Subject: Spot welding robots, framework tender

We buy for a publicly owned works that builds buses and post vans. We are preparing a framework for about 300 six-axis spot welding robot arms a year, each complete with a gun that welds two spots at every stop. Bids are compared on price and on measured results.

The arm must carry 90 kg at its tool flange and reach 2,210 mm from the foot's axis to the middle of the wrist. Stations stand all round it, so it must face every direction. The three main axes should turn at 110°/s or more and the wrist axes at 180°/s. The tool must tilt at least 105° away from the line of the forearm, and the caps must return to a spot within 0.5 mm. Arm and gun together may weigh 775 kg, which is what our floor plates allow. Four M24 anchors hold the foot.

The gun needs 5 kN on each spot and 10 kA for one third of the time, with spots 130 to 170 mm apart and at least 75 mm of opening. Our caps are ISO 5821, 16 mm. Other tools must fit as well, so the flange follows ISO 9409-1-125-6-M10 and ISO 9409-1-160-6-M10.

Our cabinets give 400 V drive power, 24 V, and welding power at 500 V and 1 kHz. Water comes at 4 bar. Everything must connect at the foot. The halls are full of dust and spatter, so we ask for IP65. With the drives off, a fitter must be able to free each joint's brake from the foot, but never by accident.

We aim at €48,000 each without the cabinet. You are machine builders with an iron foundry. We know that you have no gear grinder or lapping machine, and that your tumbling drum takes nothing over 300 mm.

## Design

## Reach and weight

The shoulder stands 400 mm out from axis 1. The upper arm is 860 mm long. The forearm is 930 mm long, with its line 190 mm above axis 3, which leaves its rear end free for a drive and leads. Stretched, that gives 400 + 860 + √(190² + 930²) = 2,209 mm.

With the arm level, the shoulder carries roughly 153 kg at 0.4 m, 109 kg at 0.86 m, 83 kg at 1.6 m and the gun's 90 kg at 2.3 m: about 4.9 kN m. This moment decides the layout of axis 2.

## Holding the shoulder: a spring, not a bigger drive

A 380-size cycloidal reducer is rated at 3,724 N m, so it can't hold 4.9 kN m alone. The next size up would put more weight and cost on the turret. I add a balancer with two nested springs, 74 N/mm together, which pushes on a pin 100 mm from the shoulder. With the arm level it is squeezed 276 mm: 20.5 kN × 0.1 m = 2.0 kN m. After that I estimate 3,140 N m at worst, with the arm stretched back, of the 3,700 the drive is rated for.

At full travel the springs push 25 kN. Two jack screws in the front cap cage them, so the balancer goes on and off unloaded.

## Facing every direction

Axis 1 needs a hard stop. A fixed post as wide as the 50 mm dog, on its 257 mm radius, would cost 100/257 rad, or 22° of the turn. Instead, the dog tips a steel rocker over before it stops on it, and the range is ±180°. A crash bends the rocker, which is then replaced. Axis 2 has polyurethane buffers, and the dog of axis 3 wears a polyurethane sleeve.

## A wrist that tilts 105°

In an in-line wrist the leads fold at the bend. In an oblique wrist they run along each axis and mostly twist. Two joints at 45° would tilt the flange 90°, which is too little. Two at 60° give 120°, and each axis turns ±200°.

Motor 5 lies inside the forearm and drives a 12 to 48 bevel pair. Motor 6 stands beside its axis and drives through an idler. Axes 5 and 6 share one type of crossed roller bearing, 80 × 165 × 22.

## What each drive must give

Taking the gun's centre 0.3 m below the flange, its 90 kg ask up to 450 N m of axis 4, which gives 600, and 345 N m of axis 5, which gives 440. Axis 6 carries little weight and gives 220 N m. I estimate 1,850 N m at axis 3, which gives 2,800. Axis 1 carries no weight, but about 1,300 kg m² when stretched. Its 6,000 N m peak starts that at 4.6 rad/s².

Top speeds are 170, 125, 165, 200, 200 and 265°/s. Axis 2 is the slowest: 125/6 × 185 = 3,850 rpm, and its motor runs to 4,000.

The cycloidal reducers' own bearings carry the three main joints. The forearm turns in two 80 mm taper roller bearings.

## Iron links from our own foundry

At 300 a year, sand casting suits the six housings and links and the balancer's bracket. Aluminium looks lighter, but in the same outline it needs about 2.4 times the wall for the same stiffness, at 1/2.6 of the density. That saves only some 8%, and we would have to buy the castings. The price aim decides for ductile iron. The castings get about 3 mm of stock on their machined faces, and those with a core have openings that carry it. In the upper arm these are three oval windows.

The forearm is a 130 × 8 mm steel tube, butt welded to a turned spindle and collar. At the spindle about 1.5 kN m on 88 cm³ gives 17 MPa. Axis 4 reverses it, so the weld sees a range of 34 MPa, where such a weld bears 52. Acceleration comes on top and must be worked out before release. The bearing seats are ground after welding.

Gear covers are milled from plate and sheet pieces laser-cut, so neither needs dies. Reducers, motors, bearings and electric cylinders are bought.

## Play in the wrist without a gear grinder

Spur gears are hobbed and the bevel pair is milled, all from 16MnCr5, and then case-hardened. The flanks of the last gears in the wrist must be ground, and the bevel pair lapped, so those go to a specialist. Housing bores still scatter. I therefore make each mesh adjustable: eccentric sleeves under reducers 4 and 6, an eccentric pin for the idler, and a ground spacer for the bevel pinion. Each mesh is set to 0.02 to 0.03 mm of play. The two meshes of axis 6 then give at most 0.06 mm at 62 mm radius, or 0.17 mm at the caps. Axis 4's 0.03 mm at 80 mm radius gives 0.34 mm there, 0.9 m from its line.

## Two spots from one transformer

Welding both spots at once would need 20 kA and a second 28 kg transformer. The gun is already about 89 kg, so the electrodes weld in turn. Each pair then carries 10 kA for a sixth of the time, or 4.1 kA rms. Laminated 12 × 40 mm shunts bring it to the moving electrodes.

Each upper electrode has its own electric cylinder with a 5 mm lead. 5 kN needs 5,000 × 0.005/2π = 4.0 N m before losses. The motor is rated at 3.2 N m, so full force is a short press.

The lower arms are 40 mm aluminium plate and carry the current themselves. Their 65 mm neck sees about 36 MPa. The lower shanks are 32 mm CuCr1Zr bar: 5 kN on 105 mm gives 164 MPa at the arm's edge. This comes at every weld, so fatigue there is still to be calculated before release.

## Leads, hoses and the foot

The gun's eight leads and hoses make a 48 mm bundle, and the forearm's spindle has a 44 mm bore. They therefore go outside, in a conduit whose sprung carriage pays out 335 mm as the wrist turns. Six 6 mm leads, for motors 5 and 6 and the gun's encoders, go through the spindle. Everything rises through an 80 mm tube in axis 1.

The cabinet's leads all plug into one panel at the back of the base. Behind it is a board with a button for each of the six joints' brakes. The buttons are dead unless a sprung key switch is held over with the other hand. The board also carries a converter from 24 V to 5 V for the encoders. It gives 2 A, and the eight encoders take about 1.3 A. The water couplings stand outside on a bracket, so a weeping joint drips on the floor.

## Building and servicing it

The robot goes up from the base: reducer 1 and turret, reducer 2 and upper arm, balancer, elbow, forearm, wrist, gun, then the outside dress. The leads of motor 5 lie in a coil, so the wrist can be drawn out 300 mm and plugged in by hand. Gear rooms are filled and drained through screw plugs. A gauge in two reamed holes sets the zero of each joint.

Pieces over 300 mm don't fit the drum. Their outlines are chamfered in the machine where a hand meets them, and the other edges are brushed or broken by hand.

## Check against the tender

- **Payload 90 kg:** met by the torques above, with the load's centre 0.3 m below the flange; axis 2 then works at 85% of its rating. The gun uses about 89 kg of it, to be weighed.
- **Reach 2,210 mm:** 2,209 mm, missed by 1 mm. A forearm tube 1 mm longer gives 2,210 mm.
- **Mass 775 kg:** missed. The links add up to about 859 kg with the gun. Thinner walls in turret and upper arm are the first place to look. At least 859 − 775 = 84 kg must come off before it stands on the floor plates, and the lighter castings' stress and stiffness must be worked out again.
- **Every direction, tilt, speeds:** met, with ±180°, 120°, and at least 125 and 200°/s. The motors hold these top speeds only for a move.
- **Gun:** spots 146 mm apart and 84 mm of opening, met. 5 kN is met as a peak. 10 kA is to be tested, as I expect the shunts to reach about 120 °C. That burns a hand that changes caps, so each shunt needs a perforated, insulating guard that lets its loop move and keeps the 75 mm opening clear. The guards must be on for that test and when the gun is weighed, as only about 1 kg is left for them.
- **Return within 0.5 mm:** not shown. With axis 5 the wrist's play can pass 0.5 mm, so how much of it the load takes up must be worked out before the test.
- **IP65:** to be tested.
- **Flange:** both patterns are met. With only the 80 mm bore of the smaller pattern, tools made for the 160 pattern would need an adapter plate, which takes some of their payload. The flange therefore has the larger pattern's 100 mm bore, and a ring held by two screws narrows it to 80 mm for the 125 pattern. Each pattern has its own six M10 holes and pin hole. Before a tool of the 160 pattern goes on, the ring is taken off and the gun's pin, which stands 10 mm out of the flange, is drawn.
- **Caps, anchors, brake release:** met for the 16 mm ISO 5821 caps and for the six buttons behind the held key. Four 26 mm holes take the M24 anchors, but their pull at an emergency stop has yet to be worked out.
- **Supplies:** 400 V, 24 V and 500 V are met at the foot. Whether 4 bar drives enough water through the gun's four circuits needs a sum. The encoders also need 5 V, which the cabinets don't give, so the converter behind the panel makes it from the 24 V.
- **€48,000:** not costed. Own iron castings, bought drives, no dies, and shared motors and bearings serve it.

Trade-offs and open points remain:

- The outer balancer spring is highly stressed at full travel and may settle. Its loss of force, and what that adds to axis 2, must be worked out.
- With axes 5 and 6 both near their ends, the gun's leads rely on sliding in the conduit, so the controller must limit axes 4 to 6 together.
- The upper shanks and lower cap adapters are soldered, which makes them slow to replace.
- The axis 6 sleeve has only 0.04 mm of play in its seat, so both must be finished with care.
- The shunts' packs hang free between their ends, beside an arm that is the other pole. The guards must also keep them off it.
- The thick iron under the turret's ear may hold a shrinkage void, so first castings should be cut open.

I haven't yet drawn the lighter castings, the longer forearm tube and the shunts' guards into the model below. The guards still have to be laid out round the loops' travel and the hoses of the electrode holders. All three changes hold up its release.

design.py (build123d, millimetres) builds the pieces and their assembly, and ends with product, the parts list, where each made piece names the folder of its shop programs. Its other words: bodies: what moves as one, the first standing still; joins: how the copies of a body hold; joints: a tree, each at 0 in the pose drawn; stops: copies that meet at the end of a range; loops: pins that close a linkage; couples: gears, screws, belts and cables; followers: pushed along until they touch; springs: their two ends; cables: drawn only; order: each copy with the way it comes from, and how far; show: about six seconds of the product at work; stands: false if it is held, hung or bolted down; mounted: what a wall, door or bench holds; pushed: stays until it is moved on; yearly: how many are made in a year; spec: the ratings, loads, sizes and flows of such a product; drives: what moves each axis; tools: tool points with their payload. Part 1 of 7:

FILE: design.py
"""Six-axis spot welding robot, 90 kg at 2,210 mm, with an oblique wrist and a twin C gun."""

import functools
import math
from bisect import bisect
from itertools import accumulate
from typing import NamedTuple

from build123d import *


# ---------------------------------------------------------------- kinds of size

HERE, DOWN, ACROSS = Location(), Rot(180, 0, 0), Location(Plane.YZ)
RIGHT, LEFT, AHEAD, BACK = Rot(90, 0, 0), Rot(-90, 0, 0), Rot(0, 90, 0), Rot(0, -90, 0)  # turn z to -y, +y, +x, -x
ON_FACE = (Align.CENTER, Align.CENTER, Align.MIN)
PITCH = {3: 0.5, 4: 0.7, 5: 0.8, 6: 1, 8: 1.25, 10: 1.5, 12: 1.75, 16: 2}
TAP_DRILL = {3: 2.5, 4: 3.3, 5: 4.2, 6: 5, 8: 6.8, 10: 8.5, 12: 10.2, 16: 14}
CLEARANCE = {3: 3.4, 4: 4.5, 5: 5.5, 6: 6.6, 8: 9, 10: 11, 12: 13.5, 16: 17.5}
COUNTERBORE = {3: 6.5, 4: 8, 5: 10, 6: 11, 8: 14, 10: 18, 12: 20, 16: 25}
KEYS = {19: (6, 2.5), 24: (8, 3), 25: (8, 3), 32: (10, 3), 78: (22, 5)}  # DIN 6885: width, height over the shaft
SPLINES = {21: (6, 5, 2), 32: (8, 6, 2)}  # ISO 14: count, width, height over the core
KEY_ROOM = 0.3  # over a key, in the hub
SLIP, TIGHT, SNUG = 0.04, 0.03, 0.012  # off a pilot that slides in, onto a pin that is pressed in, on a ball bearing's seat
CIRCLED = 0.15  # more play in a pilot's seat that is too wide for the boring head
SLOT_PLAY, SLOT_RUN = 0.02, 1  # across, and each way along: a piece that sits on one dowel or a pilot takes its other dowel in a slot
LEAD_IN = 0.5
EDGE_BREAK, CAST_BREAK = 0.5, 1  # chamfers that a hand meets: on a milled outline, and where a milled face ends in cast skin
# On pieces too large for the tumbler, all other cut edges are broken 0.3 before coating: sheet by brushing, the rest by hand; the break is not drawn
CORNER_CORD, CORNER_GLAND = 2, 2.75  # an O-ring in the chamfer round a pilot, squeezed 18%
FACE_CORD, FACE_GLAND = 2.5, (3, 2)  # an O-ring in a groove of that width and depth, squeezed 20%
GASKET_FREE, GASKET_T = 2.5, 2  # a flat gasket, squeezed 20%
RUBBER_GRIP = 0.4  # on the diameter of a seal or insert that is pushed in
BUSH_GRIP, BUSH_PLAY = 0.06, 0.06  # a bronze bush is sold so much over size, outside and in; pressed in, it closes to size and leaves that play
STOCK = 3  # on the machined faces of castings
ROOT_FACE, BACKING_PLAY = 1, 0.3  # of a butt weld; the play is a side


class Drill(NamedTuple):
    """A hole down the -z of at. kind: plain, flat (a counterbore), ream or tap."""
    at: Location
    d: float
    depth: float
    kind: str = "plain"
    size: float = 0  # of the thread
    length: float = 0  # of the thread or the reamed part
    pitch: float = 0


class Seat(NamedTuple):
    """A milled round: its floor lies at at, and it is open along +z. kind: face, room, fit, groove, or pilot where the island fits."""
    at: Location
    d: float
    depth: float
    kind: str = "room"
    island: float = 0
    mouth: float = LEAD_IN  # the chamfer of a fit


class Slot(NamedTuple):
    """A dowel's slot: the middles of its round ends lie on its floor, and it is open along their z."""
    start: Location
    end: Location
    wide: float
    deep: float


def gland(at, d):
    """An O-ring's groove of that mean diameter in the face at."""
    wide, deep = FACE_GLAND
    return Seat(at * up(-deep), d + wide, deep, "groove", d - wide)


def tap(at, size, length, through=False, pitch=None):
    core = size - pitch if pitch else TAP_DRILL[size]
    pitch = pitch or PITCH[size]
    length = math.ceil(length + 2 * pitch) if through else length
    return Drill(at, core, math.ceil(length + 2 * pitch), "tap", size, length, pitch)


def ream(at, d, length, spare=1):
    """The drill goes deeper than the reamer by spare."""
    return Drill(at, d - 0.2 if d < 13 else d - 0.5, length + spare, "ream", d, length)


def gauge_hole(axis, frame, r, z):
    """One of the two holes across a joint that take the mastering gauge."""
    return ream(frame * Rot(0, 0, GAUGE_ANGLES[axis]) * Pos(r, 0, z) * AHEAD, *GAUGE_PIN, 0)


class Bolts(NamedTuple):
    """A set of cap screws. The places lie on the face where the thread starts, z toward the heads."""
    d: int
    length: int
    grip: float
    places: list

    def tapped(self, frame=HERE, through=0):
        return [tap(frame * p, self.d, through or math.ceil(self.length - self.grip + 1.5 * PITCH[self.d]), bool(through)) for p in self.places]

    def clear(self, frame=HERE, sink=0):
        tops = [frame * p * Pos(0, 0, self.grip + sink) for p in self.places]
        return [Drill(t, CLEARANCE[self.d], self.grip + sink + 0.5) for t in tops] + [Drill(t, COUNTERBORE[self.d], sink, "flat") for t in tops if sink]

    def heads(self, frame):
        return [frame * p * Pos(0, 0, self.grip) for p in self.places]


def circle_of(frame, d, angles, start=0):
    """Places on a bolt circle: a count, or a list of angles."""
    angles = [start + 360 * k / angles for k in range(angles)] if isinstance(angles, int) else angles
    return [frame * Rot(0, 0, a) * Pos(d / 2, 0, 0) for a in angles]


def spots(frame, *points):
    return [frame * Pos(x, y, 0) for x, y in points]


def flanks(y, *points):
    """Places (x, z) on both sides, looking out."""
    return [Pos(x, side * y, z) * way for side, way in ((-1, RIGHT), (1, LEFT)) for x, z in points]


def polar(r, angle):
    return r * math.cos(math.radians(angle)), r * math.sin(math.radians(angle))


def up(z):
    return Pos(0, 0, z)


def stepped(start, outside, inside=(), edge=LEAD_IN):
    """Half section (r, z) of a turned piece. outside and inside list (diameter, up to z) from start; outer corners are chamfered."""
    def side(steps):
        return [p for (d, z), low in zip(steps, [start, *(s[1] for s in steps)]) for p in ((d / 2, low), (d / 2, z))]
    return chamfered(side(outside) + side(inside or [(0, outside[-1][1])])[::-1], edge)


def chamfered(points, edge=LEAD_IN):
    out = []
    for a, b, c in zip(points[-1:] + points[:-1], points, points[1:] + points[:1]):
        la, lc = math.dist(a, b), math.dist(b, c)
        turn = ((b[0] - a[0]) * (c[1] - b[1]) - (b[1] - a[1]) * (c[0] - b[0])) / (la * lc)
        if edge and b[0] > 0 and turn > 0.99 and min(la, lc) > 1.5 * edge:
            out += [tuple(b[i] + (p[i] - b[i]) * edge / run for i in (0, 1)) for p, run in ((a, la), (c, lc))]
        else:
            out.append(b)
    return out


def weld_end(bore, root, bevel, tip):
    """Half section of the end that is butt welded to a tube of that bore at z = root: down the bevel, over the root face and along the backing spigot to z = tip."""
    r, backing = bore / 2 + ROOT_FACE, bore / 2 - BACKING_PLAY
    return [(r + abs(bevel), root + bevel), (r, root), (backing, root), (backing, tip + math.copysign(LEAD_IN, bevel)), (backing - LEAD_IN, tip)]


class Servo(NamedTuple):
    """A servo motor: the flange face is z = 0 and the shaft points to +z."""
    square: int
    length: int
    flange: int
    pilot: float
    circle: int
    screw: int
    shaft: int
    tip: int
    end_screw: int
    socket: int
    rear: bool = False  # the sockets stand on the encoder's end, not on the brake's side
    ribs: int = 0  # round the stator


class Planetary(NamedTuple):
    """A planetary reducer: the mounting face is z = 0 and the output points to +z."""
    motor: Servo
    body: int
    length: int
    flange: int
    circle: int
    screw: int
    pilot: int
    nose: int
    shaft: int
    tip: int
    end_screw: int


class Eccentric(NamedTuple):
    """The sleeve round a reducer's pilot: it lies flush at at, in a wall of radius rim, and the window and the set screw reach it at those angles."""
    at: Location
    head: Planetary
    rim: int
    window_angle: int
    lock_angle: int

    @property
    def d(self):
        return self.head.pilot + 2 * ECCENTRIC_WALL

    def seat(self):
        return Seat(self.at * up(-self.head.nose), self.d, self.head.nose, "fit")

    def window(self):
        """The ends of its floor."""
        return [self.at * Pos(*polar(r, self.window_angle), -ECCENTRIC_WINDOW[1]) for r in (self.d / 2 - 2, self.rim + 2)]

    def lock(self, r):
        return self.at * Rot(0, 0, self.lock_angle) * Pos(r, 0, -LOCK_SCREW_DOWN) * AHEAD

    def lock_hole(self):
        return tap(self.lock(self.rim + 0.5), LOCK_SCREW[0], self.rim - self.d / 2, True)


class Cycloid(NamedTuple):
    """A cycloidal reducer: the case's flange sits on z = 0 and the carrier's face is at +z."""
    rim: int
    body: int
    spigot: int
    flange: int
    face: int
    carrier: int
    bore: int
    gland: int


class Spur(NamedTuple):
    module: float
    teeth: int
    z0: float
    z1: float
    backlash: float = 0.12  # off each tooth

    @property
    def tip(self):
        return self.module * (self.teeth + 2)


class Coil(NamedTuple):
    wire: int
    outside: int
    turns: float


def bundle(middle, *around):
    """The ways (x, y, diameter) of leads that lie round a middle one."""
    return [(0, 0, middle), *[(*polar(LAY_R, LAY_START + 360 * k / len(around)), d) for k, d in enumerate(around)]]


def centres(a, b):
    return a.module * (a.teeth + b.teeth) / 2


# ---------------------------------------------------------------- axes and pose

SHOULDER_OUT, SHOULDER_UP = 400, 550
UPPER_ARM, ELBOW_OFFSET, FOREARM_LENGTH = 860, 190, 930
WRIST_ANGLE, WRIST_OFFSET, FLANGE_OUT = 60, 105, 150
RANGES = {1: (-180, 180), 2: (-60, 125), 3: (-165, 0), 4: (-200, 200), 5: (-200, 200), 6: (-200, 200)}
SWING, LEAN, RISE = 15, 21, 7  # axis 1; the upper arm back from upright; the forearm above level
ROLL_ZERO = 180  # in the middle of its range, axis 4 has the wrist's conduit holder on top
WRIST_COS, WRIST_SIN = polar(1, WRIST_ANGLE)
# The encoders are zeroed where a gauge with two pins goes into a reamed hole on each side of a joint: axis 3 at -90, the others at 0
GAUGE_PIN, GAUGE_ANGLES = (5, 7), {1: -135, 2: 0, 3: -22.5, 4: 90, 5: 90, 6: 0}


def flange_down(rise):
    """Axes 4 and 5 at which the flange looks straight down."""
    level, high = polar(1, rise)
    return math.degrees(math.acos(-WRIST_COS * (1 + high) / (WRIST_SIN * level))), -math.degrees(math.acos(-(high + WRIST_COS ** 2) / WRIST_SIN ** 2))


ROLL, BEND = flange_down(RISE)
BASE, TURRET = Rot(0, 0, -SWING), HERE
SHOULDER = Pos(SHOULDER_OUT, 0, SHOULDER_UP)
ARM = SHOULDER * Rot(0, -LEAN, 0)
ELBOW = ARM * up(UPPER_ARM) * Rot(0, LEAN - RISE, 0)
AXIS_4 = up(ELBOW_OFFSET) * AHEAD  # in the elbow housing
FOREARM = ELBOW * AXIS_4 * Rot(0, 0, ROLL)
WRIST_1 = FOREARM * up(FOREARM_LENGTH) * BACK
AXIS_5 = Rot(0, 90 - WRIST_ANGLE, 0)  # in the first wrist body
RING_5 = WRIST_1 * AXIS_5 * Rot(0, 0, BEND)
AXIS_6 = up(WRIST_OFFSET) * Rot(0, WRIST_ANGLE - 90, 0) * Pos(FLANGE_OUT, 0, 0) * BACK  # from the bevel ring
WRIST_2 = RING_5 * AXIS_6
DISC = AXIS_6.inverse()  # axis 5 in the second wrist body
GUN = Pos(WRIST_2.position)  # the gun faces forward
SPIN = -math.degrees(math.atan2(WRIST_2.x_axis.direction.Y, WRIST_2.x_axis.direction.X))
POSE = {1: SWING, 2: -LEAN, 3: RISE - LEAN - 90, 4: ROLL - ROLL_ZERO, 5: BEND, 6: SPIN}

# ---------------------------------------------------------------- bought drives

PILOT_HIGH, SHAFT_ROOT = 3, 4  # on every motor
MOTOR_GLAND = 122  # under motors 1 to 3
MAIN_MOTOR = Servo(180, 250, 18, 114.3, 200, 12, 32, 59, 10, 28)
ELBOW_MOTOR = Servo(130, 275, 12, 110, 145, 8, 24, 51, 8, 24, ribs=5)
ROLL_MOTOR = Servo(100, 190, 10, 95, 115, 8, 19, 30, 6, 18)
BEND_MOTOR = Servo(80, 175, 8, 70, 90, 6, 19, 28, 6, 13, rear=True)
SPIN_MOTOR = Servo(80, 96, 8, 70, 90, 6, 19, 28, 6, 13)
GUN_SERVO = Servo(80, 135, 8, 70, 90, 6, 19, 28, 6, 13)
GEARHEAD_FLANGE = 10
GEARHEAD_4 = Planetary(ROLL_MOTOR, 112, 95, 146, 130, 8, 90, 14, 32, 67, 10)
GEARHEAD_5 = Planetary(BEND_MOTOR, 86, 70, 112, 100, 6, 80, 14, 74, 20, 0)
GEARHEAD_6 = Planetary(SPIN_MOTOR, 80, 50, 102, 92, 5, 60, 12, 21, 35, 8)
REDUCER_1 = Cycloid(440, 382, 28, 35, 95, 345, 138, 285)
REDUCER_2 = Cycloid(295, 245, 25, 35, 106, 205, 48, 97)
REDUCER_3 = Cycloid(274, 226, 28, 28, 88, 190, 27, 97)
CARRIER_PILOT, CYCLOID_PINS = 6, 40
REDUCTION = {1: 34.61, 2: 185, 3: 91, 4: 40, 5: 30, 6: 48}
WASHERS = {6: (24, 2), 8: (30, 2.5), 10: (40, 3)}  # shaft end washers: outside, thickness

# The wrist's last gears come after their reducers, so each mesh is set until it runs with 0.02 to 0.03 of play: reducers 4 and 6 by eccentric sleeves,
# the idler by its eccentric pin, the bevel pinion by its spacer. With the reducers' own, that is 1.2, 1.5 and 2.6 arcmin on axes 4, 5 and 6.
FINE_BACKLASH = 0.01  # the flanks of these spur gears are ground after hardening
# With the gears in mesh and the reducer's screws slack, a screwdriver turns the sleeve by its notches, through a window under the reducer's flange. A set screw then locks it
ECCENTRIC, ECCENTRIC_WALL, ECCENTRIC_NOTCH, NOTCH_PITCH, ECCENTRIC_WINDOW = 0.2, 5, 4, 10, (20, 5)
LOCK_SCREW, LOCK_SCREW_DOWN = (5, PITCH[5], 16), 6.5
OFF_CENTRE = Pos(-ECCENTRIC, 0, 0)

# ---------------------------------------------------------------- harness and stops

LAY_R, LAY_START, MAIN_HOSE_D, BUNDLE_R, LEAD_D = 17, 13, 14, 8, 6
UPPER_WAYS = bundle(7, 8, MAIN_HOSE_D, MAIN_HOSE_D, 11, 11, 11, 8)  # the gun's signals; a gun motor, water out and in, the three welding cores, a gun motor
TOP_WAYS = [(19, 10, 10), (7, 19, 8), (4, 5, 8), (-8, 19, 8), (-13, -6, 2 * BUNDLE_R + LEAD_D)]  # power and encoder of motors 3 and 4, and the forearm's bundle
FOREARM_WAYS = [(*polar(BUNDLE_R, -60 * k), LEAD_D) for k in range(6)]  # power and encoder of motors 5 and 6, and the gun's two encoders
# All eighteen lie side by side in axis 1 and in the lower conduit, whose 48 bore they fill to 63%
LOWER_LANES = [(11.5, 16.5), (-13, -1), (-6.5, 15.5), (15.5, -6), (17, 7), (3.5, 2), (-14, -11.5), (-17, 10),
               (8.5, -16.5), (3.5, -8.5), (-5, -3.5), (-4, -12.5), (-20.5, -4), (-1, -20), (-8.5, -19), (8, 10), (-7.5, 4.5), (-20, 2.5)]
LOWER_WAYS = [(*lane, d) for lane, (_, _, d) in zip(LOWER_LANES, UPPER_WAYS + TOP_WAYS[:4] + FOREARM_WAYS)]
LEAD_CLAMP_UP, LEAD_CLAMP_T = 30, 24
LEAD_CLAMP_BOLTS = Bolts(6, 16, 6, spots(HERE, (0, -20), (0, 20)))
# The stops of axes 1 to 3 stand just beyond the ranges, and bear an overrun at top speed with the arm stretched: 5.4, 1.8 and 0.95 kJ.
OVERRUN = 1
DOG_D, DOG_LONG, DOG_SHANK, DOG_COLLAR, PIN_GRIP = 50, 56, 60, (56, 4), 0.06  # the dogs of axes 1 and 3 are pressed in; they bend to 590 MPa at most
STOP_DOG = stepped(-DOG_SHANK, [(DOG_D + PIN_GRIP, 0), DOG_COLLAR, (DOG_D, DOG_LONG)], edge=1)
DOG_BOSS_R = 39

# ---------------------------------------------------------------- base and axis 1

BASE_TOP, BASE_R, BASE_ROOM_R, BASE_FLOOR = 170, 224, 211, (117, 133)
FEET, FOOT_R, FOOT_HIGH, ANCHOR_HOLE = [(-170, -215), (270, -235), (270, 235), (-170, 215)], 42, 44, 26
SOLE_HIGH, EYES = 22, [(280, -168), (280, 168), (-118, -234), (-118, 234)]
BOTTOM_SEAT, LEDGE_R, LEDGE_TOP, BOTTOM_COVER = up(11) * DOWN, 196, 22, (424, 2.5)  # a cover on a gasket shuts the electrics' room from below
BOTTOM_BOLTS = Bolts(5, 10, BOTTOM_COVER[1] + GASKET_T, circle_of(HERE, 409, 16, 11.25))
PANEL_X, PANEL_SIZE, PANEL_T, TUNNEL, TUNNEL_TOP = -290, (364, 118), 3, (320, 80), 128
TUNNEL_THROAT, TUNNEL_CORNERS = 236, [(-150, 135), (-234, PANEL_SIZE[0] / 2), (PANEL_X + 4, PANEL_SIZE[0] / 2)]
MEMBRANE = (154, 38, 1)  # it seals the buttons, the lamp and the board's screw holes
PANEL = Pos(PANEL_X, 0, 64) * BACK * Rot(0, 0, -90)  # x across, y up
PANEL_BOLTS = Bolts(6, 16, PANEL_T + GASKET_T, spots(HERE, *[(x, y) for x in (-171, -57, 57, 171) for y in (-50, 50)]))
SOCKETS = {"signals": (4, -19, 32), "gun": (44, -20, 25), "welding": (90, -16, 40), "water in": (138, 19, 25), "water out": (138, -19, 25)}  # x, y and thread; no two plugs are alike
SOCKET_SHANK, SOCKET_NUTS = 16, {25: (30, 3.5), 32: (36, 4), 40: (46, 4.5)}
# The water hoses pass the panel unbroken, in glands. Their couplings stand outside on a bracket, so that a weeping joint drips on the floor.
WATER, HOSE_GLAND = ("water in", "water out"), (8, 29, 27)  # gland: thread's length, width across flats, height
WATER_BRACKET_T, WATER_BRACKET_PATH, WATER_BRACKET_SPAN = 3, [(160, 0), (189, 0), (189, 70), (117, 70)], (-40, 40)
WATER_FLANGE = up(WATER_BRACKET_PATH[-1][1])
WATER_BOLTS = Bolts(6, 20, GASKET_T + PANEL_T + WATER_BRACKET_T, spots(HERE, (170, -22), (170, 22)))
MOTOR_SOCKET, MOTOR_SOCKET_FLANGE, MOTOR_SOCKET_HOLE = Pos(-90, -21), (140, 43, 5), (112, 35)  # heavy rectangular connector, size 24 B
MOTOR_SOCKET_BOLTS = Bolts(4, 8, MOTOR_SOCKET_FLANGE[2], spots(HERE, *[(x, y) for x in (-65, 65) for y in (-16, 16)]))
KEY_SWITCH_AT, KEY_SWITCH_D, KEY_SWITCH_BLOCK = (88, 24), 22, (40, 30, 42)
BOARD_SIZE, BOARD_T, BOARD_AT, BOARD_GAP = (150, 34), 1.6, (-79, 20), 9.5
BOARD_HOLES = [(x, y) for x in (-70, 0, 70) for y in (-12, 12)]
BUTTONS, BUTTON_HOLE, LAMP_AT = [(x, 5) for x in (-55, -35, -15, 15, 35, 55)], 10, (0, 2)
TERMINALS = {"supply": (-52, -9), "brakes": (-21, -9), "battery": (24, -9), "encoders": (36, -9), "gun encoders": (48, -9)}  # under the board
CONVERTER_SIZE, CONVERTER_AT = (22, 9, 11), (35, 12)  # soldered under the board, clear of its screws and buttons
BATTERY_SIZE, BATTERY_AT, SEAL_WASHER_T = (56, 30, 24), (30, 20), 0.8
BATTERY_BOLTS = Bolts(4, 10, PANEL_T + SEAL_WASHER_T, spots(up(GASKET_T) * Pos(*BATTERY_AT), (-20, 0), (20, 0)))
EARTH_AT, LUG_T, LOCK_WASHER_T = Pos(-262, 120, TUNNEL_TOP + 2), 1.5, 0.8  # a bare spot face; the serrated washer lies between it and the lug
EARTH_BOLT = Bolts(8, 12, LUG_T + LOCK_WASHER_T, [EARTH_AT])
BUNDLE_Y, MAIN_WAYS, CLAMP_T = -12, [(9, 28, 14), (25, 20, 8), (-9, 28, 14), (-25, 20, 8)], 25  # beside the arm's bundle rise the power and encoder leads of motors 1 and 2
RISERS = [(x, y + BUNDLE_Y, d) for x, y, d in LOWER_WAYS] + MAIN_WAYS
# The turret's dog tips a rocker over before it stops on it, so that axis 1 turns a little more than half a turn each way.
# The rocker stays straight under the drive's peak torque. A crash bends it, by 20 degrees at 130 kN from top speed, and it is then replaced.
STOP_R, ROCKER_FLOOR, ROCKER_UP, ROCKER_T, ROCKER_TILT, ROCKER_PIN = 257, 20, 36, 25, 18, (25, 60)
ROCKER = Pos(STOP_R, 0, ROCKER_FLOOR + ROCKER_UP) * ACROSS
ROCKER_HEEL, ROCKER_FLANK, ROCKER_LUG = 86, [(82, 16, 6), (37, 48, 20), (12, 196, 8)], (70, 84, 100)
SEAT_1 = up(BASE_TOP)
CASE_1 = Bolts(12, 55, REDUCER_1.flange, circle_of(HERE, 412, 16, 11.25))
CARRIER_1 = Bolts(16, 80, 55, circle_of(up(REDUCER_1.face), 310, [22.5 * k for k in (-2.5, -1.5, -0.5, 0.5, 1.5, 2.5, 5.5, 6.5, 7.5, 8.5, 12, 12.75)]))
DECK_BOLTS, NECK_BOLTS = CARRIER_1._replace(places=CARRIER_1.places[:2] + CARRIER_1.places[4:]), Bolts(16, 120, 95, CARRIER_1.places[2:4])
TUBE_OD, TUBE_BORE, TUBE_TOP, TUBE_FLANGE = 90, 80, 356, (116, 6)
TUBE_BOLTS = Bolts(5, 14, TUBE_FLANGE[1], circle_of(up(BASE_FLOOR[1]), 105, 4, 45))
CABLE_TUBE = stepped(BASE_FLOOR[0], [(TUBE_OD - CIRCLED, BASE_FLOOR[1]), (TUBE_FLANGE[0], BASE_FLOOR[1] + TUBE_FLANGE[1]), (TUBE_OD, TUBE_TOP)], [(TUBE_BORE, TUBE_TOP)], 1)

DECK_LOW, DECK_TOP, DECK_R = BASE_TOP + REDUCER_1.face, 345, 192
WHEEL_1, PINION_1 = Spur(2, 110, 0, 24), Spur(2, 30, 34, 60)
WHEEL_1_Z, BEARING_1 = 286, (100, 125, 13)
BEARING_1_Z = WHEEL_1_Z + 28
WHEEL_1_BOLTS = Bolts(6, 25, 16, circle_of(HERE, 120, 8))
WHEEL_1_BLANK = stepped(-4, [(104 - SLIP, 0), (WHEEL_1.tip, WHEEL_1.z1), (105, 28), (BEARING_1[0] + SNUG, 41)], [(93, 41)])
PINION_1_BLANK = stepped(SHAFT_ROOT, [(50, PINION_1.z0), (PINION_1.tip, PINION_1.z1)], [(MAIN_MOTOR.shaft, PINION_1.z1)])
MOTOR_1_XY = (0, centres(WHEEL_1, PINION_1))
MOTOR_1 = Pos(*MOTOR_1_XY, DECK_TOP) * DOWN * Rot(0, 0, 180)
SEAL_1 = (TUBE_OD, 110, 12)
TURRET_DOG = Pos(-STOP_R, 0, 263) * DOWN
OUTRIGGER = [((-STOP_R, 0), DOG_BOSS_R), ((-170, 0), 52)]

# ---------------------------------------------------------------- turret, axis 2 and balancer

EAR_Y, EAR_R = (-45, 15), 153
TURRET_PARTING = 325
NECK = [(*row, 3, TURRET_PARTING) for row in ((85, -60, 30, 280, 330), (130, -115, 85, 270, 375), (210, -135, 115, 262, 440), (300, -138, 110, 260, 490),
                                              (385, -136, 85, 260, 480), (450, -128, 45, 275, 420))]
NECK_WALL, NECK_ROOT_R, DECK_ROOM_R = 17, 178, 138  # the neck is solid to that radius, round the screws of reducer 1
NECK_WINDOW = (310, -10, 80, 120)  # under the neck: x, y, length, width
MOTOR_SCREW_BOSS = (24, 40, 31)  # tip, root, depth under the flange: cast into the grease rooms, so that the screws of motors 1 and 2 end blind
SEAT_2 = Pos(0, EAR_Y[0], 0) * RIGHT  # from the shoulder
MOTOR_2 = SHOULDER * Pos(0, EAR_Y[1], 0) * RIGHT * Rot(0, 0, 180)
CASE_2 = Bolts(12, 55, REDUCER_2.flange, circle_of(HERE, 272, 16, 11.25))
CRANK, CRANK_ANGLE, TRUNNION_BACK, BALANCER_Y = 100, 14, 500, -290
BALANCER_LEAD = 6  # it is neutral with the arm so far back, since the forearm's weight pulls forward
CARRIER_2 = Bolts(16, 50, 26, circle_of(up(REDUCER_2.face), 150, [CRANK_ANGLE + group + a for group in (60, 180, 300) for a in (-33, -11, 11, 33)]))
INPUT_2_SCREW_SEAT = 66  # from the motor's flange
BUFFER, BUFFER_STUD = (75, 55), (12, 20)  # polyurethane: the arm's weight squeezes it 4, an overrun at top speed 26
BUFFER_FACES = [Pos(-124, -105, 140) * AHEAD, Pos(124, -105, 140) * BACK]  # where they meet the upper arm
BUFFERS = [SHOULDER * Rot(0, end + math.copysign(OVERRUN, end), 0) * at * up(-BUFFER[1]) for end, at in zip(RANGES[2], BUFFER_FACES)]
PEDESTAL_FOOT = (16, 30, -135)  # from the rear buffer's pad down into the neck

PIN = RIGHT * Pos(*polar(CRANK, CRANK_ANGLE), -BALANCER_Y)  # in the upper arm, at the middle of the eye
TRUNNION = SHOULDER * RIGHT * Pos(*polar(-TRUNNION_BACK, CRANK_ANGLE + BALANCER_LEAD), -BALANCER_Y)
BALANCER_LINE = (ARM * PIN).position - TRUNNION.position
BALANCER = Location(Plane(TRUNNION.position, x_dir=(0, 1, 0), z_dir=BALANCER_LINE))
CAN_OD, CAN_WALL, CAN_Z = 160, 5, (-405, 255)  # a plain tube
CAN_BORE = CAN_OD - 2 * CAN_WALL
# A ring round the can has a journal on each side: one runs in the turret's boss, the other in a bracket
FORK, END_FLOAT, BUSH = 200, 0.4, (40, 50, 30, 60, 4)  # bush: bore, outside, length, collar, collar thickness
BOSS_Y, BOSS_R = (BALANCER_Y + FORK / 2, -110), 42
TRUNNION_OD, TRUNNION_WIDE, JOURNAL_D = 200, 50, BUSH[0] - BUSH_PLAY
JOURNAL = ((FORK - END_FLOAT) / 2 - BUSH[4], FORK / 2 + BUSH[2])  # from, to
BRACKET_PAD, BRACKET_BEAM, BRACKET_LONG, BRACKET_EAR_T, BRACKET_PARTING = Pos(73, -198, 279) * RIGHT, (140, 40), 226, 30, 218
BRACKET_BOLTS = Bolts(16, 220, 195, spots(HERE, (-30, 0), (0, 0), (30, 0)))
BRACKET_DOWEL, BRACKET_DOWELS = (16, 40), spots(HERE, (-55, 0), (55, 0))
ROD_D, ROD_LONG, EYE_LONG, EYE_R, EYE_T, EYE_BEARING = 35, 225, 150, 46, 36, (40, 62, 22)
ROD_Z, ROD_BUSH = BALANCER_LINE.length - EYE_LONG - ROD_LONG, 41
# Two nested springs of opposite hand, with ground ends, peened and preset, 74 N/mm together: 13 kN where the balancer is neutral, and 25 kN at most
# They are long and soft for the sake of reducer 2, whose bearing takes their force: with the arm's weight, 5.3 kN m and 24.5 kN of the 7.05 and 28 that it allows.
OUTER_SPRING, INNER_SPRING, SPRING_FREE = Coil(20, 146, 16.5), Coil(14, 100, 25), 788
SPRING_SEAT, SPRING_SPIGOT = 4, INNER_SPRING.outside - 2 * INNER_SPRING.wire - 1
REAR_CAP_T = 20  # it hardly dishes, so its butt weld sees 35 MPa at most, and a range of 17; the bead is not drawn
REAR_CAP = chamfered([(0, -REAR_CAP_T), (CAN_OD / 2 + ROOT_FACE, -REAR_CAP_T), *weld_end(CAN_BORE, 0, -CAN_WALL, SPRING_SEAT), (SPRING_SPIGOT / 2, SPRING_SEAT), (SPRING_SPIGOT / 2, SPRING_SEAT + 12), (0, SPRING_SEAT + 12)])
FRONT_CAP_Z, ROD_BUSH_LONG = (-25, 8), 40
FRONT_CAP = stepped(FRONT_CAP_Z[0], [(CAN_BORE - 0.6, 0), (CAN_OD, FRONT_CAP_Z[1]), (64, FRONT_CAP_Z[0] + ROD_BUSH_LONG)], [(ROD_BUSH, FRONT_CAP_Z[0] + ROD_BUSH_LONG)])
# Two jack screws are parked in the front cap. Run in, they push the spring plate back by up to 11 and cage the springs, so that the balancer goes on and off unloaded
JACK_BOLTS = Bolts(12, 50, 20, circle_of(up(FRONT_CAP_Z[1]), 104, 2, 90))
FRONT_CAP_BOLTS = Bolts(8, 20, CAN_WALL + 0.3, [Rot(0, 0, 22.5 + 45 * k) * Pos(CAN_BORE / 2 - 0.3, 0, -14) * AHEAD for k in range(8)])
PISTON_T = 14
PISTON = stepped(-PISTON_T - 10, [(SPRING_SPIGOT, -PISTON_T), (CAN_BORE - 3, 0)], [(17.5, 0)])
PISTON_BOLT = Bolts(16, 45, PISTON_T + 10, [DOWN])
SPRING_Z = CAN_Z[0] + SPRING_SEAT
SPRING_FITTED = ROD_Z - PISTON_T - SPRING_Z
PIN_BOSS_Y, PIN_BOSS_R, PIN_SHANK = -250, 44, (50, 75)
PIN_ROOT = BALANCER_Y - PIN_BOSS_Y
BALANCER_PIN = stepped(PIN_ROOT - PIN_SHANK[1], [(PIN_SHANK[0] + PIN_GRIP, PIN_ROOT), (47, -EYE_BEARING[2] / 2), (EYE_BEARING[0] - 0.02, EYE_BEARING[2] / 2 - 0.5)], edge=1)
PIN_KEEPER = stepped(0, [(47, 1), (60, 9), (70, 15)])
PIN_KEEPER_BOLTS = Bolts(6, 25, 15.5, circle_of(up(EYE_BEARING[2] / 2 - 0.5), 24, 3))

# ---------------------------------------------------------------- upper arm

ARM_FACE, ARM_PARTING, POCKET_FLOOR = -215, -150, -187
ALONG_ARM = Plane((0, 0, 0), x_dir=(0, 0, 1), z_dir=(0, 1, 0))
ARM_ROWS = [(z, x0, x1, ARM_FACE, y1, 6, ARM_PARTING) for z, x0, x1, y1 in (
    (0, -134, 134, -62), (110, -124, 124, -26), (200, -118, 111, -20), (300, -116, 100, -28), (420, -116, 89, -50),
    (560, -118, 80, -74), (700, -120, 79, -78), (780, -118, 84, -84), (860, -106, 92, -94))]
ARM_ROOM = [(z, x0, x1, POCKET_FLOOR + 12, y1, 5, -140) for z, x0, x1, y1 in (
    (100, -110, 108, -42), (200, -104, 97, -35), (300, -104, 88, -41), (420, -104, 77, -63), (560, -106, 68, -86), (715, -107, 66, -91), (830, -100, 70, -104))]
LOW_HUB_R, TOP_HUB_R, HUB_FACE, LOW_SKIRT, TOP_SKIRT = 145, 130, -219, -95, -106
POCKET = [((0, 0), 96), ((-21, 690), 62)]  # its round ends: (x, z), radius
WINDOWS, WINDOW = [(-22, 345), (-22, 468), (-22, 605)], (92, 66)
ARM_HOLDERS = [Pos(x, -200, z) * RIGHT * Rot(0, 0, 90) for x, z in ((-28, 250), (-36, 700))]
HUB_FIN = [((-128, 880), 24), ((-158, 826), 26), ((-104, 712), 12), ((-70, 880), 30)]  # guards the conduit behind the elbow
PIN_BLEND = [(*row, -160, 3, -170) for row in ((24, 62, 128, -246), (110, 72, 118, -238), (200, 76, 106, -222), (300, 76, 94, -200))]  # the pin's boss runs out into the front rim
PLATE_T = 1
PLATES = {name: (Pos(x, ARM_PARTING - 0.5, z) * Rot(0, -slope, 0) * AHEAD * Rot(-2, 0, 0) * Pos(0, size[1] / 2), size)  # each on a flat pad of the front face
          for name, x, z, slope, size in (("rating", 84, 510, 3.6, (95, 45)), ("label", 97, 345, 5.4, (58, 54)))}
CAP_POCKET_D, CAP_POCKET_Y = 168, -180
HUB_COVER_AT = Pos(0, HUB_FACE + STOCK, UPPER_ARM) * RIGHT
HUB_COVER = chamfered([(0, 0), (99, 0), (99, 3), (95, 7), (83, 7), (50, 11), (0, 11)])
HUB_COVER_BOLTS = Bolts(5, 12, 2.5, circle_of(HERE, 182, 6))
DOG_3_R, DOG_3_ANGLE, STOP_SLEEVE_D, STOP_SLEEVE_GRIP = 197, 12, 100, 1  # the dog of axis 3 wears a polyurethane sleeve, which an overrun at top speed squeezes 17
ARM_DOG = up(UPPER_ARM) * Rot(0, -DOG_3_ANGLE, 0) * Pos(0, -70, -DOG_3_R) * LEFT

# ---------------------------------------------------------------- elbow, axes 3 and 4

SEAT_3 = Pos(0, -64, 0) * RIGHT
CASE_3 = Bolts(10, 45, REDUCER_3.flange, circle_of(HERE, 252, 16, 11.25))
CARRIER_3 = Bolts(12, 45, 28, circle_of(up(REDUCER_3.face), 140, 15))
STOP_LUG, STOP_LUG_Y = [((80, 10), 10), ((212, 10), 10), ((212, 14), 10), ((138, 46), 10), ((70, 39), 10)], (-62, 4)  # out from the axis, and back from the face that meets the sleeve
STOP_LUGS = [(DOG_3_ANGLE - 180 - end + side * OVERRUN, side) for end, side in zip(RANGES[3], (1, -1))]
BARREL_R, LID_3_Y, LID_T = 145, 85, 20  # the gear covers lie on flange sealant, and the screws that go into them end blind
WHEEL_3, PINION_3 = Spur(2.5, 54, 0, 25), Spur(2.5, 30, 23, 52)
MOTOR_3_XZ = polar(centres(WHEEL_3, PINION_3), 58)
LID_3 = Pos(0, LID_3_Y, 0) * LEFT  # its y points down
MOTOR_3_XY = (MOTOR_3_XZ[0], -MOTOR_3_XZ[1])
MOTOR_3 = Pos(*MOTOR_3_XY, LID_T) * DOWN  # on the lid
LID_3_OUTLINE = [((0, 0), 96), (MOTOR_3_XY, 86)]
LID_3_BOLTS = Bolts(6, 22, 13, circle_of(HERE, 168, [10, 65, 122, 179, 234]) + circle_of(Pos(*MOTOR_3_XY), 140, [-100, -10]))
LID_3_DOWELS = circle_of(HERE, 168, [37, 207])
BEARING_3, WHEEL_3_Y, WALL_3_Y = (25, 47, 12), 53, -15
FLOATING_SEAT = (BEARING_3[1] + SNUG, BEARING_3[2] + 0.5)  # the bearing in the wall locates the input shaft; the one in the cover slides and has end float
GREASE_WAYS, GREASE_WAY = circle_of(HERE, 112, 2, 90), (12, 17)  # through the wall, from the gears to the reducer; the old grease leaves by a plug under the hub cover
WHEEL_3_BLANK = stepped(0, [(WHEEL_3.tip, WHEEL_3.z1), (37, LID_3_Y - WHEEL_3_Y)], [(BEARING_3[0], LID_3_Y - WHEEL_3_Y)])
PINION_3_BLANK = stepped(SHAFT_ROOT, [(45, PINION_3.z0), (PINION_3.tip, PINION_3.z1)], [(ELBOW_MOTOR.shaft, PINION_3.z1)])
GUARD_T, GUARD_PATH, GUARD_WIDE, GUARD_TIP = 5, [(-35, LID_T), (45, LID_T), (45, 180)], (-18, 62), 14
GUARD_BOLTS = Bolts(8, 16, GUARD_T, spots(up(LID_T), (-20, 44), (8, 44)))

NOSE_X, TAIL_X, TAIL_STOCK = 135, -121, 4.5
HEAD_ROWS = [(x, -r, r, ELBOW_OFFSET - low, ELBOW_OFFSET + r, 2, ELBOW_OFFSET) for x, r, low in (
    (TAIL_X - TAIL_STOCK, 102, 102), (-50, 101, 130), (20, 92, 150), (80, 84, 125), (NOSE_X + STOCK, 77, 78))]
TAPER, TAPER_CUP, FRONT_CONE, REAR_CONE = (80, 125, 29), 22, 121, -48  # 32016, back to back; the rear cone slides, and the locknut sets the preload
NOSE_SEAL, TAIL_SEAL = (100, 130, 12), (70, 90, 10)
WHEEL_4, PINION_4 = Spur(2.5, 64, 0, 28, FINE_BACKLASH), Spur(2.5, 24, 38, 68, FINE_BACKLASH)
WHEEL_4_X, WHEEL_4_BORE, LOCKNUT = -100, 78, (75, 98, 13)
WALL_4_X = WHEEL_4_X + WHEEL_4.z1 + 5
HEAD_ROOM, HEAD_FLOOR = [(0, -8), (77, -4, 10), (68, 76, 10), (0, 80)], 151  # the core swells between the bearings, above the wall of the gear room
WHEEL_4_BLANK = stepped(0, [(WHEEL_4.tip, WHEEL_4.z1), (110, REAR_CONE - WHEEL_4_X)], [(WHEEL_4_BORE, REAR_CONE - WHEEL_4_X)])
PINION_4_BLANK = stepped(GEARHEAD_4.nose + 1, [(48, PINION_4.z0), (PINION_4.tip, PINION_4.z1)], [(GEARHEAD_4.shaft, PINION_4.z1)])
MOTOR_4_XY = (0, centres(WHEEL_4, PINION_4))
LID_4 = Pos(TAIL_X, 0, ELBOW_OFFSET) * BACK
LID_4_OUTLINE = [((0, 0), 101), (MOTOR_4_XY, 74)]
LID_4_BOLTS = Bolts(6, 22, 13, circle_of(HERE, 187, [-40, -90, -140, 15, 165]) + circle_of(Pos(*MOTOR_4_XY), 118, [0, 90, 180]))
LID_4_DOWELS = circle_of(HERE, 187, [-12, 192])
DRIVE_4 = Pos(*MOTOR_4_XY, LID_T) * DOWN * Rot(0, 0, 45)  # on the lid
ECCENTRIC_4 = Eccentric(Pos(*MOTOR_4_XY, LID_T) * OFF_CENTRE, GEARHEAD_4, LID_4_OUTLINE[1][1], 67, 112)
KEY_LONG, KEY_X, KEY_FLOOR = 50, -73, 30
KEYSEATS = [at * AHEAD for at in circle_of(up(KEY_X), 0, 2)]
TUBE_D, TUBE_WALL, TUBE_X, COLLAR_X, COLLAR_D = 130, 8, (154, 690), 790, 168
TUBE_IN = TUBE_D - 2 * TUBE_WALL
# Both ends of the tube are butt welded through the whole wall, against a 45 degree bevel and on a backing spigot; the beads are not drawn
# The weight, reversed by axis 4, gives a range of 17 MPa at the collar and 35 at the spindle; such a weld (FAT 71) bears 52 for good.
BEVEL_WIDE, COLLAR_BACKING = 8, (54, 8)  # the backing's inside radius and its length
FOREARM_BOSS, FOREARM_BOSSES = (20, 12), [Rot(0, 0, 45) * Pos(TUBE_D / 2, 0, x) * AHEAD for x in (310, 480)]  # tapped M8, for the user's fittings
SPINDLE_END, SPINDLE_BORE, CLAMP_X = -140, 44, 320  # the leads twist between the tail cap and their clamp
# Beyond the clamp the leads lie in a coil. It lets the wrist be drawn out so far that motor 5's plugs are made outside the forearm
COIL_R, COIL_PITCH, COIL_TURNS, COIL_X, WRIST_DRAWN = 40, 42, 2, 395, 300
TAIL_CAP, TAIL_CAP_T, TAIL_CAP_ROOM, TAIL_CAP_BORE, TAIL_CAP_GLAND = (104, 104, 10), 14, (76, 5), 30, 97  # it shuts the hollow spindle, and its grommet seals each lead
TAIL_CAP_BOLTS = Bolts(5, 16, 8, spots(HERE, *[(x, y) for x in (-43, 43) for y in (-43, 43)]))
SPINDLE_D, SPINDLE_THREAD, SPINDLE_RELIEF = 142, (WHEEL_4_X - 16, WHEEL_4_X - 2), (71.6, WHEEL_4_X - 3, WHEEL_4_X + 1)
SPINDLE_FLANGE, SPINDLE_TIP = (NOSE_X + 2, TUBE_X[0] - BEVEL_WIDE), TUBE_X[0] + 4
SPINDLE_STEPS = stepped(SPINDLE_END, [(TAIL_SEAL[0], SPINDLE_THREAD[0]), (LOCKNUT[0], SPINDLE_RELIEF[2]), (WHEEL_4_BORE - SLIP, REAR_CONE + 1), (TAPER[0] - SNUG, 0), (TAPER[0] + TIGHT, FRONT_CONE),
                                      (NOSE_SEAL[0], SPINDLE_FLANGE[0]), (SPINDLE_D, SPINDLE_FLANGE[1])], [(SPINDLE_BORE, SPINDLE_FLANGE[1])])
SPINDLE_SEATS = [(r, FRONT_CONE - TAPER[2] - 2 if z == 0 and 2 * r > TAPER[0] else z) for r, z in SPINDLE_STEPS[:-4]]  # it swells from the sliding seat to the tight one
SPINDLE = [*SPINDLE_SEATS, *weld_end(TUBE_IN, TUBE_X[0], -BEVEL_WIDE, SPINDLE_TIP), (SPINDLE_BORE / 2 + 2, SPINDLE_TIP), (SPINDLE_BORE / 2, SPINDLE_TIP - 2), *SPINDLE_STEPS[-2:]]
WRIST_PILOT = 126
COLLAR_END = TUBE_X[1] - COLLAR_BACKING[1]
COLLAR = chamfered([(COLLAR_BACKING[0], COLLAR_END), *weld_end(TUBE_IN, TUBE_X[1], BEVEL_WIDE, COLLAR_END)[::-1], (TUBE_D / 2 + ROOT_FACE, 704), (79, 724), (79, 748), (COLLAR_D / 2, 753), (COLLAR_D / 2, COLLAR_X),
                    ((WRIST_PILOT - SLIP) / 2, COLLAR_X), ((WRIST_PILOT - SLIP) / 2, COLLAR_X + 5), (TUBE_IN / 2, COLLAR_X + 5), (TUBE_IN / 2, 716), (COLLAR_BACKING[0], 706)])
WRIST_BOLTS = Bolts(8, 50, 37, circle_of(up(COLLAR_X), 149, 12, 15))
WRIST_DOWEL = circle_of(up(COLLAR_X), 149, 1)
DOWEL = (6, 16)

# ---------------------------------------------------------------- wrist, axes 5 and 6

FROM_FOREARM = AHEAD * up(-FOREARM_LENGTH)  # the forearm's frame in the first wrist body
WRIST_FACE = COLLAR_X - FOREARM_LENGTH
DISC_R, RIM_5, JOINT_5, TROUGH_FLOOR = 115, 8, 10, -34
GAUGE_5 = gauge_hole(5, AXIS_5, DISC_R + 4, -6)  # in a pad on the rim
WRIST_ROWS = [(-130, -78, 78, -78, 76, 2, 0), (-105, -76, 76, -78, 62, (2, 2.4), -8), (-60, -82, 82, -80, 30, (2, 3), -24), (-10, -88, 88, -81, 0, (2, 3), -38), (35, -76, 76, -80, -26, (2, 2.6), -50), (62, -48, 48, -76, -42, 2, -58)]
ROLLER = (80, 165, 22)  # crossed roller bearing
ROLLER_PITCH, ROLLER_D, ROLLER_INNER, ROLLER_OUTER, ROLLER_SINK = 124, 8.8, 97, 148, 5.4
ROLLER_5_Z, ROLLER_6_Z = -2, 36
NINE_OF_TEN = [36 * k for k in range(1, 10)]  # the tenth hole lies over the mesh
INNER_5 = Bolts(5, 30, 22, circle_of(up(ROLLER_5_Z) * Rot(0, 180, 0), ROLLER_INNER, NINE_OF_TEN))
OUTER_5 = Bolts(5, 25, ROLLER[2] - ROLLER_SINK, circle_of(up(ROLLER_5_Z), ROLLER_OUTER, 10))
RIM_BOLTS = Bolts(5, 22, 14, circle_of(up(JOINT_5) * DOWN, 200, 12, 15))  # the bevel ring lies on flange sealant against the second body, right round each screw
# The teeth bear on 30 of face. At the peak torque that is 400 MPa at the root and 1340 on the flank; at the rated torque, with 1.5 for the overhung pinion, 250 and 1060.
BEVEL_MODULE, BEVEL_TEETH, BEVEL_SHIFT = 4, (12, 48), 0.35
BEVEL_BACKLASH = 0.03  # pinion and ring are lapped as a pair after hardening
PINION_CONE = math.degrees(math.atan2(WRIST_SIN, BEVEL_TEETH[1] / BEVEL_TEETH[0] - WRIST_COS))
CONE_DISTANCE = BEVEL_MODULE * BEVEL_TEETH[0] / 2 / math.sin(math.radians(PINION_CONE))
PINION_ROOT_R = 1.1  # the fillets at the foot of the pinion's teeth
BEVEL_SPAN = (62, 101)  # the gaps run between these cone distances
PINION_5_X, PINION_5_R, RING_5_R = (-95, -66), 27.5, (64, 94)  # the ends of the teeth; the pinion's tips are turned down to that radius, to pass its screws' heads
PINION_TIP = math.tan(math.radians(PINION_CONE) + math.atan(BEVEL_MODULE * (1 + BEVEL_SHIFT) / CONE_DISTANCE))
RING_TIP = math.tan(math.radians(PINION_CONE + WRIST_ANGLE) - math.atan(BEVEL_MODULE * (1 - BEVEL_SHIFT) / CONE_DISTANCE))
SEAL_5 = (210, 220, 7)
GEARHEAD_5_X, SPACER_T = -130, 2

PINION_5_BACK = GEARHEAD_5_X + GEARHEAD_5.tip
PINION_5_BOLTS = Bolts(5, 16, 8, circle_of(up(PINION_5_BACK), 64, 8))
PINION_5_FLANGE = PINION_5_BACK + PINION_5_BOLTS.grip
PINION_5_NECK = (38, PINION_5_FLANGE, PINION_5_X[0])
PINION_5_BLANK = chamfered([(0, PINION_5_BACK - 3), (16 - SLIP / 2, PINION_5_BACK - 3), (16 - SLIP / 2, PINION_5_BACK), (37, PINION_5_BACK), (37, PINION_5_FLANGE), (PINION_5_R, PINION_5_FLANGE),
                            (PINION_5_R, -PINION_5_R / PINION_TIP), (-PINION_5_X[1] * PINION_TIP, PINION_5_X[1]), (0, PINION_5_X[1])])
RING_5_BLANK = chamfered([*[(r, -r / RING_TIP) for r in RING_5_R], (RING_5_R[1] + 1, -4), (SEAL_5[0] / 2, -4), (SEAL_5[0] / 2, JOINT_5), (ROLLER[1] / 2, JOINT_5), (ROLLER[1] / 2, ROLLER_5_Z), (RING_5_R[0], ROLLER_5_Z)])
DRIVE_5 = Pos(GEARHEAD_5_X, 0, 0) * AHEAD * Rot(0, 0, 45)
LEAD_HOLES, LEAD_HOLE = circle_of(Pos(GEARHEAD_5_X + SPACER_T, 0, 0) * BACK, 104, [160, 200]), 14
SLEEVE_BORE = 66
SLEEVE = stepped(-34, [(SLEEVE_BORE + 0.08, 6), (74, 24)], [(58, 24)], 1.5)
HATCH = Pos(-47, 0, -86) * DOWN
HATCH_D = 122
WRIST_COVER = chamfered([(0, -4.5), ((HATCH_D - SLIP) / 2, -4.5), ((HATCH_D - SLIP) / 2, 0), (74, 0), (74, 3), (72, 6), (58, 6), (46, 9), (0, 9)])
HATCH_BOLTS = Bolts(4, 10, 2, circle_of(HERE, 135, 6, 30))

DOME_AT, DOME_R, DOME_WALL = (10, -25, 195), 82, 8
DOME_BOSS_AT, DOME_BOSS = Pos(DOME_AT) * Rot(0, 115, 0), (70, 1.5)  # a round step on the dome
DRUM_R, DRUM_LOW, GEAR_CEILING, DRIVE_6_Z, MOTOR_6_ANGLE = 90, 68, 91, 106, 75
WHEEL_6, IDLER, PINION_6 = Spur(2, 62, 70, 88, FINE_BACKLASH), Spur(2, 32, 70, 88, FINE_BACKLASH), Spur(2, 22, 17, 36, FINE_BACKLASH)
GEAR_ARM = Rot(0, 0, MOTOR_6_ANGLE)
IDLER_OUT = centres(WHEEL_6, IDLER)
MOTOR_6_OUT = IDLER_OUT + centres(IDLER, PINION_6)
GEAR_ARM_OUTLINE = [((0, 0), 62), ((MOTOR_6_OUT, 0), 53)]
DRIVE_6 = GEAR_ARM * Pos(MOTOR_6_OUT, 0, DRIVE_6_Z) * DOWN * Rot(0, 0, 45)
ECCENTRIC_6 = Eccentric(GEAR_ARM * Pos(MOTOR_6_OUT, 0, DRIVE_6_Z) * Rot(0, 0, 90) * OFF_CENTRE, GEARHEAD_6, GEAR_ARM_OUTLINE[1][1], -90, -20)
ROLLER_6_TOP = ROLLER_6_Z + ROLLER[2]
# The gears' room is shut below by a cover on flange sealant, which carries the sealed bearing on an O-ring inside its screws, and above by a lip seal on the gear's neck
UNDER_DRUM, LID_6_T, LID_6_BORE, LID_6_GLAND = GEAR_ARM * up(DRUM_LOW) * DOWN, 16, 126, 134
LID_6_SEAT = up(DRUM_LOW - ROLLER_6_TOP)
LID_6_BOLTS = Bolts(5, 20, 11, spots(HERE, (96, -47), (96, 47), (MOTOR_6_OUT, -44), (MOTOR_6_OUT, 44), (MOTOR_6_OUT + 44, 0)))
LID_6_DOWELS = spots(HERE, (122, -45), (122, 45))
OUTER_6 = Bolts(5, 35, DRUM_LOW - ROLLER_6_Z - ROLLER_SINK, circle_of(HERE, ROLLER_OUTER, NINE_OF_TEN))
SEAL_6, SEAL_6_TOP = (75, 95, 10), 102
WHEEL_6_BOLTS = Bolts(5, 30, 21, circle_of(up(ROLLER_6_TOP), ROLLER_INNER, 10))
FLANGE_BOLTS = Bolts(5, 25, 16, circle_of(up(ROLLER_6_Z) * DOWN, ROLLER_INNER, 10))
BUSHING, BUSHING_SEAL = (70, ROLLER_6_Z - 1, 72), (5, 4)  # diameter, from, to; the rubber insert over it, free and squeezed
BUSHING_HOLES, BUSHING_HOLE = [(0, -6), (0, 6), (0, -18), (0, 18), (13, -12), (13, 12), (20, 0)], 9  # ten passages in the two halves: the gun's encoder leads take two, the rest are spare
BUSHING_BOLTS = Bolts(3, 12, 4, circle_of(up(BUSHING[1]) * DOWN, 60, 2))
WHEEL_6_BLANK = stepped(ROLLER_6_TOP - 6, [(ROLLER[0] - 0.02, ROLLER_6_TOP), (113, WHEEL_6.z0), (WHEEL_6.tip, WHEEL_6.z1), (SEAL_6[0], SEAL_6_TOP)], [(BUSHING[0], BUSHING[2]), (60, SEAL_6_TOP)])
NEEDLE, NEEDLE_D, NEEDLES, NEEDLE_CUP = (30, 37, 20), 2.5, 31, 1  # HK3020: the idler bears 7 kN at the rated torque
IDLER_FACE, IDLER_PLAY, THRUST_WASHER = GEAR_CEILING + 2, 0.15, (30.1, 47, 1)  # the play is at each end
IDLER_Z = (DRUM_LOW + THRUST_WASHER[2] + IDLER_PLAY, IDLER_FACE - THRUST_WASHER[2] - IDLER_PLAY)
IDLER_BLANK = stepped(IDLER_Z[0], [(45, IDLER.z0), (IDLER.tip, IDLER.z1), (45, IDLER_Z[1])], [(NEEDLE[1] - TIGHT, IDLER_Z[1])])
IDLER_JOURNAL, IDLER_PIN_Z = 20, (DRUM_LOW - 7.5, DRIVE_6_Z - 0.5)  # the pin lies in body and cover, and a screw draws its shoulder against the body
IDLER_RACE = (NEEDLE[0], DRUM_LOW + 0.1, IDLER_FACE)
IDLER_PIN = stepped(IDLER_PIN_Z[0], [(IDLER_JOURNAL - 0.02, IDLER_RACE[1]), (NEEDLE[0] + 2 * ECCENTRIC + 0.1, IDLER_FACE), (IDLER_JOURNAL - 0.02, IDLER_PIN_Z[1])])
IDLER_BOLT = Bolts(6, 12, DRIVE_6_Z + WASHERS[6][1] - IDLER_PIN_Z[1], [up(IDLER_PIN_Z[1])])
IDLER_AT = GEAR_ARM * Pos(IDLER_OUT, 0, 0)
IDLER_PIN_AT = IDLER_AT * Rot(0, 0, 90) * OFF_CENTRE
PINION_6_BLANK = stepped(GEARHEAD_6.nose + 1, [(34, PINION_6.z0), (PINION_6.tip, PINION_6.z1)], [(GEARHEAD_6.shaft, PINION_6.z1)])
GROMMET, GROMMET_D = up(170) * Rot(0, 0, 112) * Pos(62, 0, 0) * AHEAD, 20  # motor 6's leads leave the second body here
FLANGE_D, FLANGE_T, FLANGE_BORE, FLANGE_CIRCLES = 184, 16, 80, (125, 160)
# Tools of the 160 pattern centre in the wide bore; those of the 125 pattern in a ring that is screwed into it. The gun uses that ring and the 125 pattern's pin hole, but the screws of the 160 circle
WIDE_BORE, CENTRING_RING_T = 100, 8
